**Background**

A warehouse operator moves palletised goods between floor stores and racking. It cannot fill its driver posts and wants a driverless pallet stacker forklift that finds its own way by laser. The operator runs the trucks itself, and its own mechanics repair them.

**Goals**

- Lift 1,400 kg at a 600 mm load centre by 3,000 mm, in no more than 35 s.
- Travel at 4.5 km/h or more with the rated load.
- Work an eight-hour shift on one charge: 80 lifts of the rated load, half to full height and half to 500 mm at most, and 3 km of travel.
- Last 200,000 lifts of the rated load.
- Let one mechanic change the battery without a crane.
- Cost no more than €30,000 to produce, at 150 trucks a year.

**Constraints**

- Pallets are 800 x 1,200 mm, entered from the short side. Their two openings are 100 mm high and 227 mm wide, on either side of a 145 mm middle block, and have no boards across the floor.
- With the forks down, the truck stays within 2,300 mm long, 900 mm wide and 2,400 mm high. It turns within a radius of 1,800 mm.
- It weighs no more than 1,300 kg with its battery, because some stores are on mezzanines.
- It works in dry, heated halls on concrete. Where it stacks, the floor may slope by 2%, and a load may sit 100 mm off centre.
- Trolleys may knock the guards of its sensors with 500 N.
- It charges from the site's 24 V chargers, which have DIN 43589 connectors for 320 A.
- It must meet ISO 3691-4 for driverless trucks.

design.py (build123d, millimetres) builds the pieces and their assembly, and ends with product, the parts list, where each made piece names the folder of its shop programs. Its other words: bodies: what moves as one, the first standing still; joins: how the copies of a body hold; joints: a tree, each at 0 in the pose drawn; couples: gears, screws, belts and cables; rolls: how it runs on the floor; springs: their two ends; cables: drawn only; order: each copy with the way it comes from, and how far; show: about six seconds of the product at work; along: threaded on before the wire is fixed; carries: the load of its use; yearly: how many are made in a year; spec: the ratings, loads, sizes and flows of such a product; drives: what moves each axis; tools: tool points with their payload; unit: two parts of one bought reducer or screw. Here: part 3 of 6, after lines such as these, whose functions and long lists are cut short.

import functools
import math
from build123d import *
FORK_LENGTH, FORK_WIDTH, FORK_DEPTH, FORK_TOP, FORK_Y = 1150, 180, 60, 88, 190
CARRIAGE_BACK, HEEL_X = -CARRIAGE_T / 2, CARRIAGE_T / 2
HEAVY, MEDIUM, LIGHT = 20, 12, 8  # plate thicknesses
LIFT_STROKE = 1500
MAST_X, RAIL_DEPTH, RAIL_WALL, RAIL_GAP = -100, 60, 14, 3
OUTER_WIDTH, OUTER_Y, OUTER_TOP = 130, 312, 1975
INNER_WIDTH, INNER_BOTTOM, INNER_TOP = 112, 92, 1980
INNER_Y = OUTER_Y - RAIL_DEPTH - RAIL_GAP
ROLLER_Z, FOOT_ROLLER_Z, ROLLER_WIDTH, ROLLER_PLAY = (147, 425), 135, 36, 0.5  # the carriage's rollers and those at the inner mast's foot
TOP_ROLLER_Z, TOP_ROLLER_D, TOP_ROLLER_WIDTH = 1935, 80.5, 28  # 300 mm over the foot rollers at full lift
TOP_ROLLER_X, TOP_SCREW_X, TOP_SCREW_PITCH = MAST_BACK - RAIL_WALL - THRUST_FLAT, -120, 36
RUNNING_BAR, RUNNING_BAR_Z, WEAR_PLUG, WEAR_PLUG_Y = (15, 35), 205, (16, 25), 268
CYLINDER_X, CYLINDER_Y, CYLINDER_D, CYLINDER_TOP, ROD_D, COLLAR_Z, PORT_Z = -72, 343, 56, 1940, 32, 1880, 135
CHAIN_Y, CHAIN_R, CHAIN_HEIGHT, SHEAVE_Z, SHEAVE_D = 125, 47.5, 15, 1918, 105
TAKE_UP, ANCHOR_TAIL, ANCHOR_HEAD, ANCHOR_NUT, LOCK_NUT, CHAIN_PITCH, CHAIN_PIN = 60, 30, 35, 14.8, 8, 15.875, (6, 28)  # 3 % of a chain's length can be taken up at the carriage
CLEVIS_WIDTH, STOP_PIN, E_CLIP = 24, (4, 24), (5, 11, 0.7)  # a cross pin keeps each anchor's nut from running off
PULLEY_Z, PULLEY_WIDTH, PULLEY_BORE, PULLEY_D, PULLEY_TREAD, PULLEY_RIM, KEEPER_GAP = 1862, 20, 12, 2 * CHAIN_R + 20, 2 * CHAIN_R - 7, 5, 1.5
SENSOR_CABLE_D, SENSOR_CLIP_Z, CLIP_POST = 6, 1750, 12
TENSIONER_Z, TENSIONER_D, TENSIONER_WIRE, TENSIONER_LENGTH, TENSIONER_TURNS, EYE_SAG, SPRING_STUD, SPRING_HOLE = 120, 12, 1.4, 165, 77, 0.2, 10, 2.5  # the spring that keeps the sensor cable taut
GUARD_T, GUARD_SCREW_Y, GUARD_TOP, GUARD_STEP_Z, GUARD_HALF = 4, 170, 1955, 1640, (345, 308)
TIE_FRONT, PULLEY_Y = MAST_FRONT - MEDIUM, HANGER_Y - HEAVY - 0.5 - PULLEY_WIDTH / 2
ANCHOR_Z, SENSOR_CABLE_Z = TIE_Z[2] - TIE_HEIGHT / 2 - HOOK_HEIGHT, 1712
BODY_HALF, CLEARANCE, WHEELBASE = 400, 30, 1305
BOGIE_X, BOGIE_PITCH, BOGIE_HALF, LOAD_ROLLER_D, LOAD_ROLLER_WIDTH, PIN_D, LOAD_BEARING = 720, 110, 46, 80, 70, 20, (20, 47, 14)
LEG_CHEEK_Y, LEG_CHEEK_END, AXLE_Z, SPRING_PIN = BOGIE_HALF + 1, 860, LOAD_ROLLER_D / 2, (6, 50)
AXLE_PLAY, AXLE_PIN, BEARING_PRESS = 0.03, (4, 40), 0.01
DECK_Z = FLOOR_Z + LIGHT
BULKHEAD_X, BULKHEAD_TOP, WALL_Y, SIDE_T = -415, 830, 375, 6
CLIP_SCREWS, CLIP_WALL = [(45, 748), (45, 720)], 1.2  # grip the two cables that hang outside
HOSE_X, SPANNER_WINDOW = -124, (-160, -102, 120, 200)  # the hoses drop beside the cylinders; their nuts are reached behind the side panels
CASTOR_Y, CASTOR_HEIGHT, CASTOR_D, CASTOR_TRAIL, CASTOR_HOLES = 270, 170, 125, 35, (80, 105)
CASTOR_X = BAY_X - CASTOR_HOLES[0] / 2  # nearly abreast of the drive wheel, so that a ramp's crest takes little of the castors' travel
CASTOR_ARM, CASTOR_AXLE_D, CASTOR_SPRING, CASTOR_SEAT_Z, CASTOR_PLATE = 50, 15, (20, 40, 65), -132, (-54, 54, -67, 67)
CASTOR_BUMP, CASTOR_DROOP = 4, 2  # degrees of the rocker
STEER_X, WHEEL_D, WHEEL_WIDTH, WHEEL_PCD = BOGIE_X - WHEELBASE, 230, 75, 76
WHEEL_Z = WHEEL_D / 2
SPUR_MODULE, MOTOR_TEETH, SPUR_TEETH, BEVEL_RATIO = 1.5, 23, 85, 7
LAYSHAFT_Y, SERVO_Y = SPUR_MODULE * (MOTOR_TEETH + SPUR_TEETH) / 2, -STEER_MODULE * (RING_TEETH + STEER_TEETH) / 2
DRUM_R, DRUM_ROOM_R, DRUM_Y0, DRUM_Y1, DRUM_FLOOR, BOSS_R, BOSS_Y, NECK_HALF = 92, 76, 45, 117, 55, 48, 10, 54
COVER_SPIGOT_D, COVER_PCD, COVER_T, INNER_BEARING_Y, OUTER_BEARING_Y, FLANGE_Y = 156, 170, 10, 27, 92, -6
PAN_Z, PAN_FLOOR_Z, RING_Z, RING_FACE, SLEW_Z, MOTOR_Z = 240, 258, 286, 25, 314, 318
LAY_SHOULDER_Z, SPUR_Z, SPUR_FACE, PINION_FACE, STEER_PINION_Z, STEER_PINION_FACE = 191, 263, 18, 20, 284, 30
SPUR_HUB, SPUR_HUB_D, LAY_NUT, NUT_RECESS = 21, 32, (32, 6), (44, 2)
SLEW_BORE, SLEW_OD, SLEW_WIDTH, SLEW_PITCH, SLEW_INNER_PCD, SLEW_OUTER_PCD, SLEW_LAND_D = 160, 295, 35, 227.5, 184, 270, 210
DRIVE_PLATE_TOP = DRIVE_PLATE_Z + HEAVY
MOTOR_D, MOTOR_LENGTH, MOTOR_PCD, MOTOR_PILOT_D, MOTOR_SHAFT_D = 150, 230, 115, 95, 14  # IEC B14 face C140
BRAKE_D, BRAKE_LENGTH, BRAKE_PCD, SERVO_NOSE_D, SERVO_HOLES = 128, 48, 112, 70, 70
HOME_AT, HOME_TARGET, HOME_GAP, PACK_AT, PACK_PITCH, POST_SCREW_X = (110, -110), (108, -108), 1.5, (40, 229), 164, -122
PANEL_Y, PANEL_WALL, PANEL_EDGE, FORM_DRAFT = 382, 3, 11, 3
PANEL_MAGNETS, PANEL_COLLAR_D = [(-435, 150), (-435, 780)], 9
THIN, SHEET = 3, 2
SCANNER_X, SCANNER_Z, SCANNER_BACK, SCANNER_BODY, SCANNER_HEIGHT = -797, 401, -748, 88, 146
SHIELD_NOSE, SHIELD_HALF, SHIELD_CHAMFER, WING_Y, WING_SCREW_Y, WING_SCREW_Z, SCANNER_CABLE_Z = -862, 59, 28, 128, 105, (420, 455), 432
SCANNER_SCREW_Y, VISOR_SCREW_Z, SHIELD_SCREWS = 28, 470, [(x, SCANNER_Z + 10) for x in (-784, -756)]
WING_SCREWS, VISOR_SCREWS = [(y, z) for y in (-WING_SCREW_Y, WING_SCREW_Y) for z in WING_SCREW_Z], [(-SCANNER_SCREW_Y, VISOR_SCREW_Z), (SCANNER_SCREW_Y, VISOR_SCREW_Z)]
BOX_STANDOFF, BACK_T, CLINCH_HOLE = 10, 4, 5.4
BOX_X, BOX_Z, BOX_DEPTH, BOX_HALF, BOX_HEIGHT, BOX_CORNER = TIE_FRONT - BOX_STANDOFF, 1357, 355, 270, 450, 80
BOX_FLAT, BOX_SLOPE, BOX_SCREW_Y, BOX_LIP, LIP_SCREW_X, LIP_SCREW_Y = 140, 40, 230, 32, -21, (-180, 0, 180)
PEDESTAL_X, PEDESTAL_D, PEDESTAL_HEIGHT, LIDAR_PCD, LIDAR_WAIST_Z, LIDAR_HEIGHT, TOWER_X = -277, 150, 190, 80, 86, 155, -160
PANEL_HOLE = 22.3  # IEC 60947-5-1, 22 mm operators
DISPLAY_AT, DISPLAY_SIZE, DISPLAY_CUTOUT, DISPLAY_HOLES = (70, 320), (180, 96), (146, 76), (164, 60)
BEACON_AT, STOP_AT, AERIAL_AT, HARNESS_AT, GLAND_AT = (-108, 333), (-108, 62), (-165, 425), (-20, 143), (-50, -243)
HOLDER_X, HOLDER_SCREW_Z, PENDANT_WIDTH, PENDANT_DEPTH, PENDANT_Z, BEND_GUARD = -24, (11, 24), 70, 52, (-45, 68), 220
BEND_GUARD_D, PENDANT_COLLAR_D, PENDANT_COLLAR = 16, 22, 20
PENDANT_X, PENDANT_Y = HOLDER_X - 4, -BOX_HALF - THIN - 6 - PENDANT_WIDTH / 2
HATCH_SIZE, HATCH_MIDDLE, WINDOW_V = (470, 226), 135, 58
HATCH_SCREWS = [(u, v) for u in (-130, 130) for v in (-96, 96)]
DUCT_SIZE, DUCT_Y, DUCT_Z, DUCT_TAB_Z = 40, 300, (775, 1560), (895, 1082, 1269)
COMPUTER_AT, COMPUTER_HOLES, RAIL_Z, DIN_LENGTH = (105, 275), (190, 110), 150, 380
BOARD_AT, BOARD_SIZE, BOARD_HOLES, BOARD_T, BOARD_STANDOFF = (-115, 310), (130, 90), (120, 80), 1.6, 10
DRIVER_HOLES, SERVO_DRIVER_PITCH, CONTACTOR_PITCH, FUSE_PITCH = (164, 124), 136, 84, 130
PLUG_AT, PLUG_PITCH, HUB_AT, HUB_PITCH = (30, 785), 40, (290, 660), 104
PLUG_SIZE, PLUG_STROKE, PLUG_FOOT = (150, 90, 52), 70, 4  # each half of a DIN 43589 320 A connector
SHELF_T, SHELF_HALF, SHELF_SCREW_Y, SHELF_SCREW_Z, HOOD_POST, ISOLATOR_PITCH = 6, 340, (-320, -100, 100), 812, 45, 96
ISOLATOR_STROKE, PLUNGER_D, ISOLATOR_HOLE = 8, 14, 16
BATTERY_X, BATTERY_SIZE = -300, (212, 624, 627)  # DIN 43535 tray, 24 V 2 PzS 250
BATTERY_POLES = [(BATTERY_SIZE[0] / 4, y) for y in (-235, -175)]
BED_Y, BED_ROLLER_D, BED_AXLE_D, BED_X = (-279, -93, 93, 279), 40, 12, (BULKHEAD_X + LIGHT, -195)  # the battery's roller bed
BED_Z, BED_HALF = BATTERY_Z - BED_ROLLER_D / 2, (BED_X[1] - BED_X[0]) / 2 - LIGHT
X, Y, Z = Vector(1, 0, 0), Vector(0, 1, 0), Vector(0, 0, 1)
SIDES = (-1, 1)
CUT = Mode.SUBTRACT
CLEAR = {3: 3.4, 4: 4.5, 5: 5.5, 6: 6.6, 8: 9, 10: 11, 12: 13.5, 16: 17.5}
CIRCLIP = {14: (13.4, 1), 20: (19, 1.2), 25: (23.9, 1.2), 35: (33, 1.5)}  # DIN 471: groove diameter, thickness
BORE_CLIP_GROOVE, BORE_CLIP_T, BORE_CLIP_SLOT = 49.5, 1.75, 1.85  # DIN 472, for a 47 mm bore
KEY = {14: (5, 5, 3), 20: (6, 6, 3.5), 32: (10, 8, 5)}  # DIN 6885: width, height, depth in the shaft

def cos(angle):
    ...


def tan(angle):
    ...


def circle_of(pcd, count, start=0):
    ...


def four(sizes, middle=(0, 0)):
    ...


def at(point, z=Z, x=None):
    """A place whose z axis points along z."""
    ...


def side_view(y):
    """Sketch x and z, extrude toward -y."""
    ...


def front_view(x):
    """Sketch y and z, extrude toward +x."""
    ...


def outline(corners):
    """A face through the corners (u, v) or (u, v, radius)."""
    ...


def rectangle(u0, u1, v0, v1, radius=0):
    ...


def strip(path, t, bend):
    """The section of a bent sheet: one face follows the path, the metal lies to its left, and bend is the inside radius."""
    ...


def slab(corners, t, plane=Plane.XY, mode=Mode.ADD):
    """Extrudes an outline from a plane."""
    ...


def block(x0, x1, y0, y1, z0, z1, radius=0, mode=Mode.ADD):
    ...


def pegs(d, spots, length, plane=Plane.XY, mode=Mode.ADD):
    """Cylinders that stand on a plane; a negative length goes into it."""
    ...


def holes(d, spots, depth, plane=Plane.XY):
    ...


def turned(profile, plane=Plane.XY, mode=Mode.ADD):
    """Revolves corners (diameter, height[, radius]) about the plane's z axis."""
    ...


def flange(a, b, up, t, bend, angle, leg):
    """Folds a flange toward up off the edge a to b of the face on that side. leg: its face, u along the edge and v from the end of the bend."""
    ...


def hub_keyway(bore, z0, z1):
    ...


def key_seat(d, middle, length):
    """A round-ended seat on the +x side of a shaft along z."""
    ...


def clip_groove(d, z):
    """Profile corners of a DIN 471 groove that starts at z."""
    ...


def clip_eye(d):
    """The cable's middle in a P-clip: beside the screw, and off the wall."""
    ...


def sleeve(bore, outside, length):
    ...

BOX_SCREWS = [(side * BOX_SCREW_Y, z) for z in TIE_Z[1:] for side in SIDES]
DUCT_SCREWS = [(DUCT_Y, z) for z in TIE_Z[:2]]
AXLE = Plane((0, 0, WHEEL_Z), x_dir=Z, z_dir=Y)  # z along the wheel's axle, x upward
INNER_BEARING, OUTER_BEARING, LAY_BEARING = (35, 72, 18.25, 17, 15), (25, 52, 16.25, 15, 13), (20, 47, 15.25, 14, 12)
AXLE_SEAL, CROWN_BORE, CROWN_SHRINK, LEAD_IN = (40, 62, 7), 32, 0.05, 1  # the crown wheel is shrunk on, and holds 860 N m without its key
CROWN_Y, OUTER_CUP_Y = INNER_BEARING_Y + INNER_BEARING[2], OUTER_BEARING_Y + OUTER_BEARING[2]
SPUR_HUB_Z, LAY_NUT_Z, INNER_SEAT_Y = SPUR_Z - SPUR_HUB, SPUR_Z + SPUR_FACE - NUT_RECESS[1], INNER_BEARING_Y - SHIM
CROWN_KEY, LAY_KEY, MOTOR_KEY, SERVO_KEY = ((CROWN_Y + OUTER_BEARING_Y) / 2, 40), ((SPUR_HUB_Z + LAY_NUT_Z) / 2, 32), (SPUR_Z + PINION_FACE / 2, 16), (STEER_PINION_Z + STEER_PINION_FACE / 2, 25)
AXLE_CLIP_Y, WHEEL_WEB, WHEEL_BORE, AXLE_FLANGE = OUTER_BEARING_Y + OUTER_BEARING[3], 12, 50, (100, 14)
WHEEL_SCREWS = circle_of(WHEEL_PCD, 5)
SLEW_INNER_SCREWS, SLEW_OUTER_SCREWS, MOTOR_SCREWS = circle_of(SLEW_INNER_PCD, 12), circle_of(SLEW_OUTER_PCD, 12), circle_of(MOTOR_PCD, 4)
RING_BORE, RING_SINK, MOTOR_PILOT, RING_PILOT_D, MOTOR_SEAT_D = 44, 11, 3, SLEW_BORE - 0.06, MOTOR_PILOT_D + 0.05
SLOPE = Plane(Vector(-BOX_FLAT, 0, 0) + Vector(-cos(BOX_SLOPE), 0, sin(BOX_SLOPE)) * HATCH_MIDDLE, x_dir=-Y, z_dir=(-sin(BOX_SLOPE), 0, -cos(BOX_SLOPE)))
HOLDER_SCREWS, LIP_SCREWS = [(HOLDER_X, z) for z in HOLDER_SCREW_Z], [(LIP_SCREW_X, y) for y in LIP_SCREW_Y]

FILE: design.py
def make_box_floor():
    y, r, setback = BOX_HALF - SHEET, BOX_CORNER - SHEET, 2 * THIN * tan(BOX_SLOPE / 2)
    edge, length = setback - BOX_FLAT, (BOX_DEPTH - SHEET - BOX_FLAT) / cos(BOX_SLOPE) - setback
    with BuildSketch() as ramp:
        add(outline(rectangle(0, 2 * y, 0, length - r / cos(BOX_SLOPE))))
        add(outline(rectangle(r, 2 * y - r, 0, length)))
        with Locations([(u, length - r / cos(BOX_SLOPE)) for u in (r, 2 * y - r)]):
            Ellipse(r, r / cos(BOX_SLOPE))
    with BuildPart() as floor:
        block(edge, 0, -y, y, 0, THIN)
        flange((edge, -y, THIN), (edge, y, THIN), Z, THIN, THIN, BOX_SLOPE, ramp.face())
        slab(rectangle(-205, 205, -82, 82, 20), THIN, SLOPE.offset(-THIN), CUT)
        holes(CLINCH_HOLE, HATCH_SCREWS, -THIN, SLOPE)
        holes(CLEAR[4], LIP_SCREWS, THIN)
        holes(16.3, [GLAND_AT], THIN)
    return floor.part


def make_hatch():
    w, h = HATCH_SIZE[0] / 2, HATCH_SIZE[1] / 2
    with BuildPart() as hatch:
        slab([(-w, -h, 8), (w, -h, 8), (w, h, 45), (-w, h, 45)], SHEET)
        holes(CLEAR[4], HATCH_SCREWS, SHEET)
        holes(PANEL_HOLE, [(0, WINDOW_V)], SHEET)
    return hatch.part


DIN_SCREWS = [(side * (DIN_LENGTH / 2 - 12), RAIL_Z) for side in SIDES]


def make_box_back():
    y, back = BOX_HALF - SHEET - 0.5, front_view(0)
    with BuildPart() as plate:
        slab(strip([(-BOX_LIP, THIN), (0, THIN), (0, BOX_HEIGHT - THIN), (-BOX_LIP, BOX_HEIGHT - THIN)], BACK_T, BACK_T), 2 * y, side_view(y))
        holes(4, LIP_SCREWS, BOX_HEIGHT)
        holes(CLEAR[8], [(u, z - BOX_Z) for u, z in BOX_SCREWS], -BACK_T, back)
        holes(4, four(COMPUTER_HOLES, COMPUTER_AT) + DIN_SCREWS, -BACK_T, back)
        holes(3, four(BOARD_HOLES, BOARD_AT), -BACK_T, back)
        holes(12.3, [(PULLEY_Y, SENSOR_CABLE_Z - BOX_Z)], -BACK_T, back)
    return plate.part


def make_pedestal():
    return sleeve(PEDESTAL_D - 2 * THIN, PEDESTAL_D, PEDESTAL_HEIGHT)


LIDAR_SCREWS = circle_of(LIDAR_PCD, 3)


def make_pedestal_cap():
    with BuildPart() as cap:
        pegs(PEDESTAL_D, [(0, 0)], LIGHT)
        holes(30, [(0, 0)], LIGHT)
        holes(CLEAR[6], LIDAR_SCREWS, LIGHT)
    return cap.part


def make_pendant_holder():
    """A stirrup: the pendant's collar stands in its hole, and once that is lifted out the bend guard passes the slot."""
    outer, low, high, front = 2 * PENDANT_Y + BOX_HALF, PENDANT_Z[0] - THIN, PENDANT_Z[1], PENDANT_X - PENDANT_DEPTH / 2
    with BuildPart() as holder:
        slab(strip([(outer, high), (outer, low), (-BOX_HALF, low), (-BOX_HALF, HOLDER_SCREW_Z[1] + 7)], THIN, THIN), PENDANT_DEPTH + 2, front_view(front + 2))
        holes(CLINCH_HOLE, HOLDER_SCREWS, THIN, side_view(-BOX_HALF))
        holes(PENDANT_COLLAR_D + 1, [(PENDANT_X, PENDANT_Y)], THIN, Plane.XY.offset(low))
        block(front, PENDANT_X, *(PENDANT_Y + side * (BEND_GUARD_D / 2 + 1) for side in SIDES), low, low + THIN, mode=CUT)
    return holder.part


def make_duct():
    """Leads the harness from the body up to the box; z = 0 is its foot."""
    h = DUCT_SIZE / 2
    with BuildPart() as duct:
        block(-h, h, -h, h, 0, DUCT_Z[1] - DUCT_Z[0], 2 * SHEET)
        block(SHEET - h, h - SHEET, SHEET - h, h - SHEET, 0, DUCT_Z[1] - DUCT_Z[0], SHEET, CUT)
        spots = [(0, z - DUCT_Z[0]) for _, z in DUCT_SCREWS]
        holes(CLEAR[8], spots, -SHEET, front_view(h))
        holes(15, spots, SHEET, front_view(-h))
        holes(PANEL_HOLE, [(0, BOX_Z + HARNESS_AT[1] - DUCT_Z[0])], -SHEET, side_view(-h))
    return duct.part


def make_duct_tab():
    """Welded to the duct's back; it keeps the guard's long edge from bowing."""
    with BuildPart() as tab:
        slab(rectangle(-DUCT_SIZE, 0, -14, 14, 6), BOX_STANDOFF - GUARD_T)
    return tab.part


def make_interface_board():
    """Switches the beacons, the signal tower and the sounder for the computer"""
    w, h = BOARD_SIZE[0] / 2, BOARD_SIZE[1] / 2
    with BuildPart() as board:
        slab(rectangle(-w, w, -h, h), BOARD_T)
        holes(3.2, four(BOARD_HOLES), BOARD_T)
    return board.part


# ======================================================================== Bought parts, drawn to their outside sizes


def revolved(profile):
    with BuildPart() as part:
        turned(profile)
    return part.part


def hexagon(across_flats):
    return circle_of(across_flats / cos(30), 6)


CAP_HEAD = {3: (5.5, 3, 2.5), 4: (7, 4, 3), 5: (8.5, 5, 4), 6: (10, 6, 5), 8: (13, 8, 6), 10: (16, 10, 8), 12: (18, 12, 10)}  # ISO 4762: head, height, key
BUTTON_HEAD = {3: (5.7, 1.65, 2), 4: (7.6, 2.2, 2.5), 5: (9.5, 2.75, 3), 6: (10.5, 3.3, 4), 8: (14, 4.4, 5)}  # ISO 7380


@functools.cache
def make_screw(standard, d, length):
    head, height, key = (CAP_HEAD if standard == "ISO4762" else BUTTON_HEAD)[d]
    crown = [(head, height * 0.9), (head - height * 0.2, height)] if standard == "ISO4762" else [(head, height * 0.15), (head * 0.8, height * 0.8, d * 0.6), (key * 1.25, height)]
    with BuildPart() as screw:
        turned([(0, -length), (d * 0.85, -length), (d, d * 0.075 - length), (d, 0), (head, 0), *crown, (0, height)])
        slab(hexagon(key), height, Plane.XY.offset(height * 0.45), CUT)
    return screw.part


def make_flanged_screw(length):
    """ISO 7380-2, M6."""
    with BuildPart() as screw:
        add(make_screw("ISO7380", 6, length))
        pegs(13.6, [(0, 0)], 1.2)
    return screw.part


def make_countersunk_screw(d, length):
    """ISO 10642."""
    head = 2.24 * d
    with BuildPart() as screw:
        turned([(0, -length), (d * 0.8, -length), (d, d * 0.1 - length), (d, (d - head) / 2), (head, 0), (0, 0)])
        slab(hexagon(d * 2 / 3), -0.36 * d, mode=CUT)
    return screw.part


def make_thumb_screw():
    """Its shoulder seats on the side plate and pins the lid."""
    return revolved([(0, -6), (5, -6), (5, 0), (8, 0), (8, 6), (20, 6, 0.5), (20, 10, 0.5), (0, 10)])


def make_oil_plug():
    with BuildPart() as plug:
        turned([(0, -12), (12, -12), (12, 0), (17, 0), (17, 3), (0, 3)])
        slab(hexagon(6), 7, Plane.XY.offset(-4), CUT)
    return plug.part


def make_breather():
    with BuildPart() as breather:
        slab(hexagon(14), 5)
        turned([(0, -8), (10, -8), (10, 5), (12, 5), (12, 13, 3), (0, 13)])
    return breather.part


def make_slotted_nut():
    """DIN 981, KM4."""
    outside, height = LAY_NUT
    with BuildPart() as nut:
        pegs(outside, [(0, 0)], height)
        holes(LAY_BEARING[0], [(0, 0)], height)
        with PolarLocations(outside / 2, 4):
            Box(4, 4, 2 * height, mode=CUT)
    return nut.part


def make_wear_plug():
    """z = 0 is its flat point."""
    d, length = WEAR_PLUG
    with BuildPart() as plug:
        turned([(0, 0), (d - 2, 0), (d, 1), (d, length), (0, length)])
        slab(hexagon(8), -9, Plane.XY.offset(length), CUT)
    return plug.part


def make_e_clip():
    """DIN 6799."""
    groove, outside, t = E_CLIP
    with BuildPart() as clip:
        pegs(outside, [(0, 0)], t)
        holes(groove, [(0, 0)], t)
        block(0, outside, -0.41 * groove, 0.41 * groove, 0, t, mode=CUT)
    return clip.part


SPRING_EYE = CARRIAGE_BACK - MAST_X - CHAIN_R - clip_eye(SENSOR_CABLE_D)[0]


def make_spring_anchor():
    with BuildPart() as anchor:
        pegs(5, [(0, 0)], -SPRING_STUD)
        slab(hexagon(10), SPRING_EYE - 7)
        block(-4.5, 4.5, -CLIP_WALL, CLIP_WALL, 0, SPRING_EYE + 5)
        holes(SPRING_HOLE, [(0, SPRING_EYE)], 2 * CLIP_WALL, side_view(CLIP_WALL))
    return anchor.part


PANEL_POST = BODY_HALF - PANEL_WALL - WALL_Y - SIDE_T


def make_panel_spacer():
    """Its collar stands in the panel's hole and takes the screw's force."""
    top = PANEL_POST + PANEL_WALL
    return revolved([(6.4, 0), (14, 0), (14, PANEL_POST), (PANEL_COLLAR_D - 0.2, PANEL_POST), (PANEL_COLLAR_D - 0.2, top), (6.4, top)])


def make_clinch_nut():
    return revolved([(4, -0.9), (CLINCH_HOLE, -0.9), (CLINCH_HOLE, 0), (7.9, 0), (7.9, 2), (4, 2)])


def make_tension_spring():
    """At its fitted length, with an eye plug screwed into each end; z = 0 is the inside of the lower eye."""
    r, length, plug = (TENSIONER_D - TENSIONER_WIRE) / 2, TENSIONER_LENGTH, 5
    eye = r - TENSIONER_WIRE / 2
    first = eye + r + TENSIONER_WIRE
    pitch = (length - 2 * first) / TENSIONER_TURNS
    coil = Wire([Edge.make_helix(pitch, pitch, r, center=(0, 0, first + k * pitch)) for k in range(TENSIONER_TURNS)])
    with BuildPart() as spring:
        with BuildSketch(Plane(coil @ 0, z_dir=coil % 0)):
            Circle(TENSIONER_WIRE / 2)
        sweep(path=coil)
        for end in (Plane.XY, Plane((0, 0, length), X, -Z)):
            pegs(2 * r - 0.6, [(0, 0)], plug, end.offset(eye + r))
            with Locations(end.location * at((0, 0, eye), X)):
                Torus(r, TENSIONER_WIRE / 2)
    return spring.part


def make_p_clip(d):
    with BuildPart() as clip:
        block(-5, 5, -5, clip_eye(d)[0] + 2, 0, 2 * CLIP_WALL)
        pegs(d + 2 * CLIP_WALL, [clip_eye(d)], 10, front_view(-5))
        holes(d, [clip_eye(d)], 10, front_view(-5))
        holes(CLEAR[4], [(0, 0)], 2 * CLIP_WALL)
    return clip.part


def make_nut(d, across_flats, height):
    with BuildPart() as nut:
        slab(hexagon(across_flats), height)
        holes(d, [(0, 0)], height)
    return nut.part


def make_standoff(d, across_flats, length, stud):
    with BuildPart() as standoff:
        slab(hexagon(across_flats), length)
        pegs(d, [(0, 0)], -stud)
        holes(d, [(0, 0)], -min(2.5 * d, length - 2), Plane.XY.offset(length))
    return standoff.part


def make_circlip(d):
    root, t = CIRCLIP[d]
    with BuildPart() as clip:
        pegs(d * 1.16, [(-d * 0.02, 0)], t)
        block(root / 2, d * 0.7, -d * 0.17, d * 0.17, 0, t, d * 0.05)
        holes(root, [(0, 0)], t)
        block(0, d, -d * 0.02, d * 0.02, 0, t, mode=CUT)
    return clip.part


def make_bore_circlip():
    """DIN 472, as it sits in its groove."""
    r, lug, gap = BORE_CLIP_GROOVE / 2, 6.4, 7.3
    with BuildPart() as clip:
        with BuildSketch():
            Circle(r)
            with Locations((0.9, 0)):
                Circle(r - 3.5, mode=CUT)
            with Locations((r, 0)):
                Rectangle(2 * lug, gap + 10)
                Rectangle(2 * lug, gap, mode=CUT)
            Circle(r, mode=Mode.INTERSECT)
        extrude(amount=BORE_CLIP_T)
    return clip.part


def make_key(d, length):
    """As it lies in its seat, in a shaft along z."""
    width, height, depth = KEY[d]
    with BuildPart() as key:
        slab(rectangle(-width / 2, width / 2, -length / 2, length / 2, width / 2), height, front_view(d / 2 - depth))
    return key.part


def make_inner_ring(bore, outside, width):
    return sleeve(bore, bore + 0.32 * (outside - bore), width)


def make_outer_ring(bore, outside, width):
    return sleeve(bore + 0.32 * (outside - bore) + 0.1, outside, width)


def raceway(bore, outside, z):
    """Diameter of a taper roller bearing's cup at z from its back."""
    return bore + 0.6 * (outside - bore) + 2 * z * tan(13)


def make_cup(bore, outside, width, cone, cup):
    return revolved([(raceway(bore, outside, 0), 0), (outside, 0), (outside, cup), (raceway(bore, outside, cup), cup)])


def make_cone(bore, outside, width, cone, cup):
    rib = bore + 0.42 * (outside - bore)
    return revolved([(bore, width - cone), *((raceway(bore, outside, z) - 0.1, z) for z in (width - cone, cup)), (rib, cup + 1), (rib, width), (bore, width)])


def make_o_ring(bore, cord):
    with BuildPart() as ring:
        Torus((bore + cord) / 2, cord / 2)
    return ring.part


def make_load_roller():
    w, seat, width = LOAD_ROLLER_WIDTH / 2, LOAD_BEARING[1] - BEARING_PRESS, LOAD_BEARING[2]
    return revolved([(seat, -w), (LOAD_ROLLER_D, -w, 4), (LOAD_ROLLER_D, w, 4), (seat, w), (seat, w - width), (40, w - width), (40, width - w), (seat, width - w)])


def make_castor_plate():
    """z = 0 is its mounting face."""
    with BuildPart() as plate:
        block(*CASTOR_PLATE, -6, 0, 12)
        turned([(0, -6), (84, -6), (84, -16), (20, -16), (20, -24), (0, -24)])
        holes(CLEAR[10], four(CASTOR_HOLES), -6)
    return plate.part


CASTOR_AXLE = Plane((CASTOR_TRAIL, 0, CASTOR_D / 2 - CASTOR_HEIGHT), x_dir=X, z_dir=Y)
CASTOR_PIVOT, CASTOR_SPRING_X = CASTOR_AXLE.shift_origin(CASTOR_AXLE.origin - X * CASTOR_ARM), CASTOR_TRAIL - 2 * CASTOR_ARM

def make_castor_fork():
    """Carries the arm's pivot and the spring's seat; the axle's ends play in its two curved slots, which end the travel."""
    z, x = CASTOR_AXLE.origin.Z, CASTOR_SPRING_X
    with BuildPart() as fork:
        turned([(20.2, -16.1), (84, -16.1), (84, -30), (0, -30), (0, -24.2), (20.2, -24.2)])
        block(-45, 26, -41, 41, -30, -25)
        block(x - 23, x + 23, -41, 41, CASTOR_SEAT_Z - 6, CASTOR_SEAT_Z)
        pegs(18, [(x, 0)], 10, Plane.XY.offset(CASTOR_SEAT_Z))
        for side in SIDES:
            slab([(-45, -28), (x - 23, -70), (x - 23, CASTOR_SEAT_Z - 6), (CASTOR_TRAIL + 22, z - 20, 14), (CASTOR_TRAIL + 22, z + 30, 14), (26, -28)], 6, side_view(38 * side + 3))
            pegs(14, [(0, 0)], 9 * side, CASTOR_PIVOT.offset(27 * side))
        with BuildSketch(side_view(41)):
            with BuildLine(mode=Mode.PRIVATE) as swing:
                CenterArc((CASTOR_PIVOT.origin.X, z), CASTOR_ARM, -CASTOR_DROOP, CASTOR_DROOP + CASTOR_BUMP)
            SlotArc(swing.edge(), CASTOR_AXLE_D + 0.2)
        extrude(amount=82, mode=CUT)
    return fork.part


def make_castor_arm():
    """A rocker: the wheel at one end, the spring under the other."""
    z, x, top = CASTOR_AXLE.origin.Z, CASTOR_SPRING_X, CASTOR_SEAT_Z + CASTOR_SPRING[2]
    with BuildPart() as arm:
        block(x - 22, x + 22, -34.8, 34.8, top, top + 8)
        pegs(16, [(x, 0)], -10, Plane.XY.offset(top))
        for y in (-27, 34.8):
            slab([(x - 22, top), (x + 35, z - 16, 14), (CASTOR_TRAIL + 15, z - 16, 14), (CASTOR_TRAIL + 15, z + 16, 14), (x + 22, top + 8), (x - 22, top + 8)], 7.8, side_view(y))
        pegs(CASTOR_AXLE_D, [(0, 0)], 82, CASTOR_AXLE.offset(-41))
        holes(14.1, [(0, 0)], 82, CASTOR_PIVOT.offset(-41))
    return arm.part


def make_battery_roller():
    w, bore = BED_HALF - 2, BED_AXLE_D + 0.1
    return revolved([(bore, -w), (BED_ROLLER_D, -w, 2), (BED_ROLLER_D, w, 2), (bore, w), (bore, w - 12), (BED_ROLLER_D - 6, w - 12), (BED_ROLLER_D - 6, 12 - w), (bore, 12 - w)])


def make_battery_roller_axle():
    half = [(0, BED_HALF + LIGHT - 0.5), (BED_AXLE_D, BED_HALF + LIGHT - 0.5), (BED_AXLE_D, BED_HALF - 0.3), (17, BED_HALF - 0.3), (17, BED_HALF - 1.9), (BED_AXLE_D, BED_HALF - 1.9)]
    return revolved([(d, -z) for d, z in half] + half[::-1])


def make_castor_wheel():
    return revolved([(15.1, -26.8), (34, -26.8), (34, -18), (96, -18), (100, -25), (CASTOR_D, -25, 5), (CASTOR_D, 25, 5), (100, 25), (96, 18), (34, 18), (34, 26.8), (15.1, 26.8)])


WHEEL_RIM_D = 190


def make_wheel_rim():
    w = WHEEL_WIDTH / 2
    with BuildPart() as rim:
        turned([(WHEEL_BORE, FLANGE_Y), (168, FLANGE_Y, 6), (172, w), (WHEEL_RIM_D, w), (WHEEL_RIM_D, -w), (172, -w), (168, FLANGE_Y - WHEEL_WEB, 6), (WHEEL_BORE, FLANGE_Y - WHEEL_WEB)])
        holes(CLEAR[12], WHEEL_SCREWS, -WHEEL_WEB, Plane.XY.offset(FLANGE_Y))
    return rim.part


def make_tyre():
    w = WHEEL_WIDTH / 2
    return revolved([(WHEEL_RIM_D + 0.05, -w), (WHEEL_D, -w, 6), (WHEEL_D, w, 6), (WHEEL_RIM_D + 0.05, w)])


BEVEL_RADII = (50, 72)  # where the teeth begin and end, from the axle


def make_crown_wheel():
    (r0, r1), face = BEVEL_RADII, lambda r: LAYSHAFT_Y - r / BEVEL_RATIO - 4.3
    with BuildPart() as crown:
        turned([(CROWN_BORE, CROWN_Y), (46, CROWN_Y), (46, DRUM_FLOOR + 3), (2 * r1, DRUM_FLOOR + 3), (2 * r1, face(r1)), (2 * r0, face(r0)), (2 * r0 - 6, 66), (50, 66), (50, OUTER_BEARING_Y - 3), (44, OUTER_BEARING_Y - 3), (44, OUTER_BEARING_Y), (CROWN_BORE, OUTER_BEARING_Y)])
        hub_keyway(CROWN_BORE, CROWN_Y, OUTER_BEARING_Y)
    return crown.part


def make_bevel_pinion():
    (r0, r1), d, top = BEVEL_RADII, LAY_BEARING[0], LAY_NUT_Z + LAY_NUT[1]
    with BuildPart() as pinion:
        turned([(0, WHEEL_Z + r0), (2 * r0 / BEVEL_RATIO + 8, WHEEL_Z + r0), (2 * r1 / BEVEL_RATIO + 8, WHEEL_Z + r1), (26, WHEEL_Z + r1 + 2), (26, LAY_SHOULDER_Z),
                (d + BEARING_PRESS, LAY_SHOULDER_Z), (d + BEARING_PRESS, SPUR_HUB_Z - 1), (d, SPUR_HUB_Z), (d, top), (0, top)])
        key_seat(d, *LAY_KEY)
    return pinion.part


def make_slew_outer():
    p, h, c = SLEW_PITCH, 10, SLEW_WIDTH / 2
    with BuildPart() as ring:
        turned([(p + 0.5, 0), (SLEW_OD, 0), (SLEW_OD, SLEW_WIDTH), (p + 0.5, SLEW_WIDTH), (p + 0.5, c + h), (p + 2 * h + 0.2, c), (p + 0.5, c - h)])
        holes(CLEAR[10], SLEW_OUTER_SCREWS, SLEW_WIDTH)
        holes(17.5, SLEW_OUTER_SCREWS, 10.8)
    return ring.part


def make_slew_inner():
    p, h, c = SLEW_PITCH, 10, SLEW_WIDTH / 2
    with BuildPart() as ring:
        turned([(SLEW_BORE, 0), (p - 0.5, 0), (p - 0.5, c - h), (p + 2 * h - 0.1, c), (p - 0.5, c + h), (p - 0.5, SLEW_WIDTH), (SLEW_BORE, SLEW_WIDTH)])
        holes(10, SLEW_INNER_SCREWS, SLEW_WIDTH)
    return ring.part


MOTOR_TOP = MOTOR_Z + MOTOR_LENGTH
BRAKE_TOP, BRAKE_SCREWS, BRAKE_KEY = MOTOR_TOP + BRAKE_LENGTH, circle_of(BRAKE_PCD, 3), (MOTOR_TOP + 11, 16)
TERMINAL_BOX = (-108, -60, -45, 45, 460, 535)


def make_motor_case():
    with BuildPart() as case:
        turned([(20.2, MOTOR_Z - MOTOR_PILOT), (MOTOR_PILOT_D, MOTOR_Z - MOTOR_PILOT), (MOTOR_PILOT_D, MOTOR_Z), (MOTOR_D, MOTOR_Z), (MOTOR_D, MOTOR_Z + 45), (MOTOR_D - 10, MOTOR_Z + 45), (MOTOR_D - 10, MOTOR_TOP - 25),
                (MOTOR_D, MOTOR_TOP - 25), (MOTOR_D, MOTOR_TOP), (20.2, MOTOR_TOP), (20.2, MOTOR_TOP - 35), (81, MOTOR_TOP - 35), (81, MOTOR_Z + 45), (20.2, MOTOR_Z + 45)])
        block(*TERMINAL_BOX, 6)
        holes(8, MOTOR_SCREWS, 18, Plane.XY.offset(MOTOR_Z))
        holes(6, BRAKE_SCREWS, -16, Plane.XY.offset(MOTOR_TOP))
    return case.part


def make_motor_rotor():
    d, end, shoulder = MOTOR_SHAFT_D, SPUR_Z - 3.5, SPUR_Z + PINION_FACE
    with BuildPart() as rotor:
        turned([(0, end), (d, end), *clip_groove(d, SPUR_Z - CIRCLIP[d][1] - 0.1), (d, shoulder), (20, shoulder), (20, MOTOR_Z + 45.1), (80, MOTOR_Z + 45.1), (80, MOTOR_TOP - 35.1), (20, MOTOR_TOP - 35.1),
                (20, MOTOR_TOP + 24), (12, MOTOR_TOP + 24), (12, BRAKE_TOP + 20), (0, BRAKE_TOP + 20)])
        key_seat(d, *MOTOR_KEY)
        key_seat(20, *BRAKE_KEY)
    return rotor.part


SHAFT_ENCODER_SCREWS = circle_of(72, 2, 90)


def make_brake_body():
    with BuildPart() as body:
        turned([(40, 9.2), (98, 9.2), (98, 0), (BRAKE_D, 0), (BRAKE_D, BRAKE_LENGTH), (40, BRAKE_LENGTH)])
        holes(6.4, BRAKE_SCREWS, BRAKE_LENGTH)
        holes(4, SHAFT_ENCODER_SCREWS, -10, Plane.XY.offset(BRAKE_LENGTH))
    return body.part


def make_brake_disc():
    with BuildPart() as disc:
        turned([(20, 0.1), (96, 0.1), (96, 9.1), (34, 9.1), (34, 21), (20, 21)])
        hub_keyway(20, 0, 21)
    return disc.part


def make_shaft_encoder():
    with BuildPart() as encoder:
        pegs(58, [(0, 0)], 32)
        block(-8, 8, -43, 43, 0, 2, 4)
        holes(12.2, [(0, 0)], 24)
        holes(CLEAR[4], SHAFT_ENCODER_SCREWS, 2)
    return encoder.part


SERVO_HEIGHT = 215


def make_servo_case():
    """z = 0 is its flange's face."""
    nose = STEER_PINION_Z + STEER_PINION_FACE + 4 - DRIVE_PLATE_TOP
    with BuildPart() as case:
        block(-45, 45, -45, 45, 0, 10, 8)
        turned([(0, nose), (SERVO_NOSE_D - 0.04, nose), (SERVO_NOSE_D - 0.04, 0), (76, 0), (76, 85), (0, 85)])
        block(-30, 30, -30, 30, 85, SERVO_HEIGHT, 6)
        holes(25.2, [(0, 0)], 60, Plane.XY.offset(nose))
        holes(CLEAR[6], four((SERVO_HOLES, SERVO_HOLES)), 10)
    return case.part


def make_servo_shaft():
    end, shoulder = STEER_PINION_Z - 4, STEER_PINION_Z + STEER_PINION_FACE
    with BuildPart() as shaft:
        turned([(0, end), (20, end), *clip_groove(20, STEER_PINION_Z - CIRCLIP[20][1] - 0.1), (20, shoulder), (25, shoulder), (25, shoulder + 63.9), (0, shoulder + 63.9)])
        key_seat(20, *SERVO_KEY)
    return shaft.part


PORT_D, BARREL_Z = 16.66, DECK_Z + HEAVY  # G3/8, ISO 228


def make_barrel():
    gland = COLLAR_Z + MEDIUM + 6
    with BuildPart() as barrel:
        turned([(0, BARREL_Z - 15), (20, BARREL_Z - 15), (20, BARREL_Z), (CYLINDER_D, BARREL_Z), (CYLINDER_D, gland), (CYLINDER_D + 5, gland), (CYLINDER_D + 5, CYLINDER_TOP, 3), (ROD_D + 0.1, CYLINDER_TOP),
                (ROD_D + 0.1, PORT_Z + 60 + LIFT_STROKE), (40, PORT_Z + 60 + LIFT_STROKE), (40, PORT_Z + 20), (10, PORT_Z + 20), (10, PORT_Z - 5), (0, PORT_Z - 5)])
        slab(hexagon(11), -9, Plane((3 - (CYLINDER_D + 5) / 2, 0, gland + 16), z_dir=X))  # bleed screw
        holes(PORT_D, [(0, PORT_Z)], 15, front_view(-CYLINDER_D / 2))
        holes(8, [(0, PORT_Z)], CYLINDER_D / 2, front_view(-CYLINDER_D / 2))
        holes(10, [(0, 0)], 24, Plane.XY.offset(BARREL_Z - 15))
    return barrel.part


def make_piston_rod():
    return revolved([(0, PORT_Z + 20), (39.9, PORT_Z + 20), (39.9, PORT_Z + 60), (ROD_D, PORT_Z + 60), (ROD_D, INNER_TOP), (12, INNER_TOP), (12, INNER_TOP - 28), (0, INNER_TOP - 28)])


VALVE_OUT, UNION, HOSE_END = CYLINDER_X - CYLINDER_D / 2 - HOSE_X, (14, 22, 32), 52  # ISO 8434-1 8L: thread, where it begins and ends


def make_burst_valve():
    """A banjo elbow with the valve in its hollow bolt; z = 0 is the port's face, and the union points along x."""
    thread, _, end = UNION
    with BuildPart() as valve:
        pegs(PORT_D, [(0, 0)], -12)
        pegs(22, [(0, 0)], VALVE_OUT)
        block(-13, 13, -13, 13, VALVE_OUT - 18, VALVE_OUT + 10, 4)
        slab(hexagon(22), 8, Plane.XY.offset(VALVE_OUT + 10))
        pegs(thread, [(0, VALVE_OUT)], end, Plane.YZ)
        holes(8, [(0, 0)], VALVE_OUT + 16, Plane.XY.offset(-12))
        holes(6, [(0, VALVE_OUT)], end, Plane.YZ)
    return valve.part


def make_hose_end():
    """A swivel nut and its crimped ferrule."""
    thread, start, end = UNION
    with BuildPart() as fitting:
        slab(hexagon(17), 15)
        turned([(0, 15), (11, 15), (11, 22), (16, 22), (16, HOSE_END), (0, HOSE_END)])
        holes(thread, [(0, 0)], end - start)
        holes(5, [(0, 0)], HOSE_END)
    return fitting.part


PACK_TANK_TOP, PACK_BLOCK_TOP, PACK_TOP, VALVE_D = 210, 270, 430, 36


def make_power_pack():
    """Tank, valve block and motor; z = 0 is its foot."""
    with BuildPart() as pack:
        block(-PACK_PITCH / 2 - 14, PACK_PITCH / 2 + 14, -50, 50, 0, 8, 10)
        block(-60, 60, -50, 50, 8, 14)
        block(-73, 73, -105, 105, 14, PACK_TANK_TOP, 20)
        block(-60, 60, -60, 60, PACK_TANK_TOP, PACK_BLOCK_TOP, 4)
        turned([(0, PACK_BLOCK_TOP), (120, PACK_BLOCK_TOP), (120, PACK_TOP, 10), (0, PACK_TOP)])
        pegs(VALVE_D, [(x, PACK_TANK_TOP + 32) for x in (-25, 25)], 45, side_view(-60))  # lowering valve and holding valve
        pegs(24, [(-45, 72)], 20, Plane.XY.offset(PACK_TANK_TOP))  # filler and breather
        block(-28, 28, -100, -55, PACK_TOP - 90, PACK_TOP - 30, 4)  # motor contactor and fuse
        holes(CLEAR[10], [(s * PACK_PITCH / 2, 0) for s in SIDES], 8)
    return pack.part


HOME_TIP = RING_Z + RING_FACE + CAP_HEAD[4][1] + HOME_GAP - DRIVE_PLATE_TOP


def make_home_switch():
    """With its lock nut on z = 0; its thread sets the gap."""
    return revolved([(0, HOME_TIP), (12, HOME_TIP), (12, 0), (18, 0), (18, 4), (12, 4), (12, 14), (0, 14)])


ANCHOR_NECK = HEAVY + LOCK_NUT + TAKE_UP
ANCHOR_PIN_Z, STOP_PIN_Z, E_CLIP_Z = ANCHOR_NECK + ANCHOR_HEAD - 12, 6 - ANCHOR_TAIL, -CLEVIS_WIDTH - 1


def make_chain_anchor():
    """z = 0 is the lug's underside."""
    top, cheek = ANCHOR_NECK + ANCHOR_HEAD, side_view(CLEVIS_WIDTH / 2)
    with BuildPart() as anchor:
        pegs(16, [(0, 0)], ANCHOR_TAIL + ANCHOR_NECK, Plane.XY.offset(-ANCHOR_TAIL))
        slab([(-10, ANCHOR_NECK), (10, ANCHOR_NECK), (10, top, 8), (-10, top, 8)], CLEVIS_WIDTH, cheek)
        block(-10, 10, -4, 4, ANCHOR_PIN_Z - 10, top, mode=CUT)
        holes(CHAIN_PIN[0] + 0.1, [(0, ANCHOR_PIN_Z)], CLEVIS_WIDTH, cheek)
        holes(STOP_PIN[0], [(0, STOP_PIN_Z)], CLEVIS_WIDTH, cheek)
    return anchor.part


def make_chain_pin():
    """z = 0 is under its head."""
    (d, length), (groove, _, t) = CHAIN_PIN, E_CLIP
    return revolved([(0, -length), (d - 1, -length), (d, 0.5 - length), (d, E_CLIP_Z), (groove, E_CLIP_Z), (groove, E_CLIP_Z + t + 0.05), (d, E_CLIP_Z + t + 0.05), (d, 0), (10, 0), (10, 2), (0, 2)])


def make_chain_end():
    """The chain's last link, its three plates drawn as one; about the anchor's pin."""
    r = CHAIN_HEIGHT / 2
    with BuildPart() as link:
        slab(rectangle(-r, r, -r, CHAIN_PITCH + r, r), 7.4, side_view(3.7))
        holes(CHAIN_PIN[0] + 0.1, [(0, 0)], 8, side_view(4))
    return link.part


def make_shoulder_screw():
    """ISO 7379."""
    length = PULLEY_WIDTH + 1
    with BuildPart() as screw:
        turned([(0, -16), (10, -16), (10, 0), (PULLEY_BORE, 0), (PULLEY_BORE, length), (18, length), (18, length + 9), (0, length + 9)])
        slab(hexagon(6), -5, Plane.XY.offset(length + 9), CUT)
    return screw.part


def flanged_box(size, foot, spots, screw, foot_t=4):
    """A closed unit on a foot with screw holes."""
    block(-foot[0] / 2, foot[0] / 2, -foot[1] / 2, foot[1] / 2, 0, foot_t, 3)
    block(-size[0] / 2, size[0] / 2, -size[1] / 2, size[1] / 2, 0, size[2], 3)
    holes(CLEAR[screw], spots, size[2])


def make_eared_unit(size, pitch, screw, foot_t=4):
    with BuildPart() as unit:
        flanged_box(size, (pitch + 3 * screw, min(size[1], 40)), [(-pitch / 2, 0), (pitch / 2, 0)], screw, foot_t)
    return unit.part


DRIVER_STUDS = [(x, 40) for x in (-56, -28, 0, 28, 56)]


def make_traction_driver():
    with BuildPart() as driver:
        flanged_box((148, 130, 50), (180, 140), four(DRIVER_HOLES), 6, 10)
        pegs(16, DRIVER_STUDS, 62)
    return driver.part


def make_isolator():
    with BuildPart() as switch:
        flanged_box((76, 56, 40), (ISOLATOR_PITCH + 18, 30), [(s * ISOLATOR_PITCH / 2, 0) for s in SIDES], 6)
        holes(PLUNGER_D + 0.1, [(0, 0)], -20, Plane.XY.offset(40))
        holes(22.1, [(0, 0)], -4 - ISOLATOR_STROKE, Plane.XY.offset(20))
        pegs(14, [(-20, 0), (20, 0)], -20)
    return switch.part


def make_isolator_plunger():
    """Pulled out, with the contacts closed; the switch's own detent holds it at both ends."""
    return revolved([(0, 16), (22, 16), (22, 20), (PLUNGER_D, 20), (PLUNGER_D, HOOD_POST), (10, HOOD_POST), (10, HOOD_POST - 20), (0, HOOD_POST - 20)])


PLUG_BACK, PLUG_TOP = (PLUG_SIZE[0] - PLUG_STROKE) / 2, PLUG_FOOT + PLUG_SIZE[2]
PLUG_MOUTH = PLUG_BACK - PLUG_SIZE[0]
SOCKET_END = PLUG_MOUTH + PLUG_STROKE - PLUG_SIZE[0]


def make_battery_plug():
    """The truck's half, about the middle of its two screws; z = 0 is the bulkhead."""
    w, screws = PLUG_SIZE[1] / 2, [(s * PLUG_PITCH / 2, 0) for s in SIDES]
    with BuildPart() as plug:
        block(PLUG_MOUTH, PLUG_BACK, -w, w, PLUG_FOOT, PLUG_TOP, 3)
        block(-PLUG_BACK, PLUG_BACK, -w, w, 0, PLUG_FOOT, 3)
        block(PLUG_MOUTH, PLUG_MOUTH + PLUG_STROKE, 4 - w, w - 4, PLUG_FOOT + 4, PLUG_TOP - 4, mode=CUT)
        holes(CLEAR[6], screws, PLUG_TOP)
        holes(12, screws, -4, Plane.XY.offset(PLUG_TOP))
    return plug.part


def make_battery_socket():
    """The battery's half with its grip, as it sits in the plug."""
    w, grip = PLUG_SIZE[1] / 2, [(PLUG_MOUTH - 2, PLUG_TOP), (PLUG_MOUTH - 2, PLUG_TOP + 34), (SOCKET_END + 2, PLUG_TOP + 34), (SOCKET_END + 2, PLUG_TOP)]
    with BuildPart() as socket:
        block(SOCKET_END, PLUG_MOUTH, -w, w, PLUG_FOOT, PLUG_TOP, 3)
        block(PLUG_MOUTH, PLUG_MOUTH + PLUG_STROKE, 4 - w, w - 4, PLUG_FOOT + 4, PLUG_TOP - 4)
        slab(strip(grip, 7, 6), 16, side_view(8))
    return socket.part


def make_isolator_knob():
    with BuildPart() as knob:
        pegs(10, [(0, 0)], -16)
        turned([(0, 0), (14, 0), (14, 12), (30, 16), (0, 16)])
        block(-20, 20, -27, 27, 16, 32, 12)
        fillet(knob.faces().sort_by(Axis.Z)[-1].edges(), 4)
    return knob.part


def make_battery():
    (w, l, h), cell = BATTERY_SIZE, (BATTERY_SIZE[1] - 8) / 6
    with BuildPart() as battery:
        block(-w / 2, w / 2, -l / 2, l / 2, 0, h, 4)
        block(4 - w / 2, w / 2 - 4, 4 - l / 2, l / 2 - 4, h - 25, h, mode=CUT)
        cells = [(x, (k - 2.5) * cell) for x in (-w / 4, w / 4) for k in range(6)]
        pegs(28, cells, 16, Plane.XY.offset(h - 25))  # filler caps
        pegs(20, BATTERY_POLES, 15, Plane.XY.offset(h - 25))
        for x, y in cells[:5] + cells[7:11]:
            block(x - 12, x + 12, y + 22, y + cell - 22, h - 25, h - 10, 10)  # cell links
        for x, y in (cells[6], cells[11]):
            block(22 - x, x - 22, y - 12, y + 12, h - 25, h - 10, 10)
        slab(strip([(-65, -l / 2), (-65, -l / 2 - 48), (65, -l / 2 - 48), (65, -l / 2)], 12, 10), 12, Plane.XY.offset(0.75 * h))  # pull handle, toward the door
    return battery.part


SCANNER_FLANKS = [(side_view(side * (SHIELD_HALF - THIN)), side * 10) for side in SIDES]  # the faces of its side bosses, and the depth of their threads


def make_scanner_body():
    x, y, cut = SHIELD_NOSE + 7, 51, 26
    with BuildPart() as body:
        slab([(SCANNER_BACK, -y), (SCANNER_BACK, y), (x + cut, y), (x, y - cut), (x, cut - y), (x + cut, -y)], SCANNER_BODY, Plane.XY.offset(SCANNER_Z))
        low, high = SCANNER_Z + SCANNER_BODY, SCANNER_Z + SCANNER_HEIGHT
        turned([(0, low), (84, low), (76, low + 10), (92, high - 12), (92, high), (0, high)], Plane((SCANNER_X, 0, 0)))
        for flank, depth in SCANNER_FLANKS:
            pegs(12, SHIELD_SCREWS, depth, flank)
            holes(4, SHIELD_SCREWS, depth, flank)
        holes(5, VISOR_SCREWS, -10, front_view(SCANNER_BACK))
    return body.part


LIDAR_LAMP, LIDAR_LAMP_D = Plane((0, 0, 18), z_dir=(-1, -1, 0)).offset(52), 9


def make_lidar_base():
    with BuildPart() as base:
        turned([(0, 0), (116, 0), (116, 14, 10), (84, 62, 60), (82, LIDAR_WAIST_Z), (30, LIDAR_WAIST_Z), (30, LIDAR_WAIST_Z - 20), (0, LIDAR_WAIST_Z - 20)])
        holes(6, LIDAR_SCREWS, 12)
        holes(LIDAR_LAMP_D, [(0, 0)], 12, LIDAR_LAMP)
    return base.part


LENS_Z, LENS_D, LENS_X = 126, 42, -34


def make_lidar_head():
    z = LIDAR_WAIST_Z + 0.5
    with BuildPart() as head:
        turned([(0, LIDAR_WAIST_Z - 19.9), (29.9, LIDAR_WAIST_Z - 19.9), (29.9, z), (82, z), (98, LIDAR_HEIGHT, 6), (0, LIDAR_HEIGHT)])
        holes(LENS_D, [(0, LENS_Z)], -30, front_view(LENS_X))
    return head.part


STEM = 16  # threaded length behind a panel device's seat
LIT_FRONT = [(29, 0), (29, 9), (23, 9), (23, 15, 3), (0, 15)]


def make_operator(profile, thread=22):
    """A panel device: its front, revolved, on a threaded stem."""
    return revolved([(0, -STEM), (thread, -STEM), (thread, 0), *profile])


TOWER_FOOT, TIER, TOWER_SPIGOT = 82, 50, [(54, -10), (55, -7), (54, -7), (54, 0)]


def make_tower_base():
    return revolved([(12, -STEM), (22, -STEM), (22, 0), (62, 0), (62, TOWER_FOOT), *((d, TOWER_FOOT + z) for d, z in TOWER_SPIGOT[::-1]), (12, TOWER_FOOT - 10)])


def make_tower_lamps():
    tiers = [(d, TIER * k + z) for k in range(3) for d, z in ((60, 0), (60, TIER - 2), (57, TIER - 2), (57, TIER))]
    return revolved([(0, -10), *TOWER_SPIGOT, *tiers, (60, 3 * TIER), (60, 3 * TIER + 6, 4), (0, 3 * TIER + 6)])


def make_contact_block():
    with BuildPart() as contacts:
        pegs(30, [(0, 0)], 8)
        block(-15, 15, -20, 20, 8, 45, 2)
        holes(22, [(0, 0)], STEM)
    return contacts.part


def make_legend_plate():
    with BuildPart() as plate:
        block(-19, 19, -17, 34, 0, 1, 3)
        holes(PANEL_HOLE, [(0, 0)], 1)
    return plate.part


def make_aerial():
    with BuildPart() as aerial:
        turned([(0, -STEM), (16, -STEM), (16, 0), (20, 0), (20, 5), (12, 8), (12, 42), (0, 42)])
        turned([(0, 0), (12, 0), (12, 30), (8, 160, 3), (0, 160)], Plane((0, 0, 34), x_dir=X, z_dir=Y))
    return aerial.part


def make_gland():
    with BuildPart() as gland:
        slab(hexagon(20), 6)
        turned([(0, -10), (16, -10), (16, 0), (19, 0), (19, 30), (13, 48), (0, 48)])
        holes(10, [(0, 0)], 58, Plane.XY.offset(-10))
    return gland.part


def make_small_gland():
    with BuildPart() as gland:
        slab(hexagon(15), 4)
        turned([(0, -8), (12, -8), (12, 0), (14.5, 0), (14.5, 22, 4), (0, 22)])
        holes(6, [(0, 0)], 30, Plane.XY.offset(-8))
    return gland.part


def make_grommet(hole, bore, wall):
    lip = 1.2 * hole
    return revolved([(bore, -wall - 2), (lip, -wall - 2, 1.5), (lip, -wall), (hole, -wall), (hole, 0), (lip, 0), (lip, 2, 1.5), (bore, 2)])


def make_display():
    (w, h), (cw, ch) = DISPLAY_SIZE, DISPLAY_CUTOUT
    with BuildPart() as display:
        block(-w / 2, w / 2, -h / 2, h / 2, 0, 12, 14)
        fillet(display.faces().sort_by(Axis.Z)[-1].edges(), 4)
        block(0.5 - cw / 2, cw / 2 - 0.5, 0.5 - ch / 2, ch / 2 - 0.5, -35, 0, 2)
        block(-55, 55, -30, 30, 10, 12, mode=CUT)
        pegs(9, [(s * 70, v) for s in SIDES for v in (-22, 0, 22)], 13.5)  # soft keys
        holes(4, four(DISPLAY_HOLES), 8)
    return display.part


def make_pane(w, h, t):
    with BuildPart() as pane:
        block(-w / 2, w / 2, -h / 2, h / 2, 0, t)
    return pane.part


def make_window_sensor():
    with BuildPart() as sensor:
        block(-32, 32, -18, 18, 0, 8, 5)
        pegs(22, [(0, 0)], -STEM)
    return sensor.part


def make_pendant():
    """z = 0 is its foot."""
    w, d, h = PENDANT_WIDTH / 2, PENDANT_DEPTH / 2, PENDANT_Z[1] - PENDANT_Z[0]
    with BuildPart() as pendant:
        block(-d, d, -w, w, 0, h, 5)
        pegs(14, [(y, z) for y in (-14, 14) for z in (22, 46, 70, 94)], -4, front_view(-d))
        slab(strip([(22, h), (22, h + 34), (-22, h + 34), (-22, h)], 6, 6), 6, front_view(-3))
        pegs(20, [(0, 0)], 18, Plane.XY.offset(h))  # selector knob
        turned([(0, -BEND_GUARD), (11, -BEND_GUARD), (BEND_GUARD_D, -BEND_GUARD / 2), (BEND_GUARD_D, -PENDANT_COLLAR), (PENDANT_COLLAR_D, 5 - PENDANT_COLLAR), (PENDANT_COLLAR_D, 0), (0, 0)])
    return pendant.part


def make_tube_plug():
    h = DUCT_SIZE / 2
    ribs = h - SHEET + 0.02
    with BuildPart() as plug:
        block(-h, h, -h, h, 0, 4, 2 * SHEET)
        block(-ribs, ribs, -ribs, ribs, -12, 0, SHEET)
    return plug.part


def make_computer():
    with BuildPart() as computer:
        flanged_box((172, 130, 48), (204, 130), four(COMPUTER_HOLES), 4)
        for k in range(-5, 6):
            block(14 * k - 2, 14 * k + 2, -62, 62, 48, 58)  # cooling fins
    return computer.part


def make_din_rail():
    """EN 60715, 35 x 7.5."""
    with BuildPart() as rail:
        half = [(13.5, 0), (13.5, 6.5), (17.5, 6.5), (17.5, 7.5), (12.5, 7.5), (12.5, 1)]
        slab(half + [(-u, v) for u, v in half[::-1]], DIN_LENGTH, front_view(-DIN_LENGTH / 2))
        holes(CLEAR[4], [(y, 0) for y, _ in DIN_SCREWS], 1)
    return rail.part


def make_rail_module(width, height, depth):
    """Its foot hooks behind the rail's lips."""
    with BuildPart() as module:
        block(-width / 2, width / 2, -height / 2, height / 2, 7.5, depth, 2)
        for side in SIDES:
            slab([(side * 17.5, 7.5), (side * 17.5, 6.5), (side * 16.9, 6.5), (side * 18, 4), (side * 20, 4), (side * 20, 7.5)], width, front_view(-width / 2))
    return module.part


# ======================================================================== Places


def upright(x, y, z, t):
    """A plate of thickness t in side view, centred on y."""
    return Pos(x, y + t / 2, z) * Rot(90, 0, 0)


def across(x, y=0, z=0):
    """A plate in front view that starts at x."""
    return at((x, y, z), X, Y)


def to_nose(x, y, z):
    return at((x, y, z), -X, -Y)


def on(plane, spots, lift=0, flip=False):
    """Places at these spots of a plane, facing along its normal or against it."""
    return [plane.location * Pos(u, v, lift) * Rot(180 * flip, 0, 0) for u, v in spots]


def level(z):
    return Plane.XY.offset(z)


DRIVE, BOX = Pos(STEER_X, 0, 0), Pos(BOX_X, 0, BOX_Z)
WHEEL = DRIVE * AXLE.location
ROTOR, LAYSHAFT, SERVO = DRIVE * Rot(0, 0, 90), DRIVE * Pos(0, LAYSHAFT_Y, 0) * Rot(0, 0, 90), DRIVE * Pos(0, SERVO_Y, 0)
LOAD_AXLES = [at((BOGIE_X + k * BOGIE_PITCH / 2, s * FORK_Y, AXLE_Z), Y) for s in SIDES for k in SIDES]
BOGIE_PINS = [at((BOGIE_X, s * FORK_Y, AXLE_Z), Y) for s in SIDES]
CASTORS = [Pos(CASTOR_X, s * CASTOR_Y, CASTOR_HEIGHT) for s in SIDES]
MAST_STUBS = [at((MAST_X, s * INNER_Y, FOOT_ROLLER_Z), Y * s) for s in SIDES]
TOP_STUBS = [at((TOP_ROLLER_X, s * (OUTER_Y - RAIL_WALL), TOP_ROLLER_Z), -Y * s) for s in SIDES]
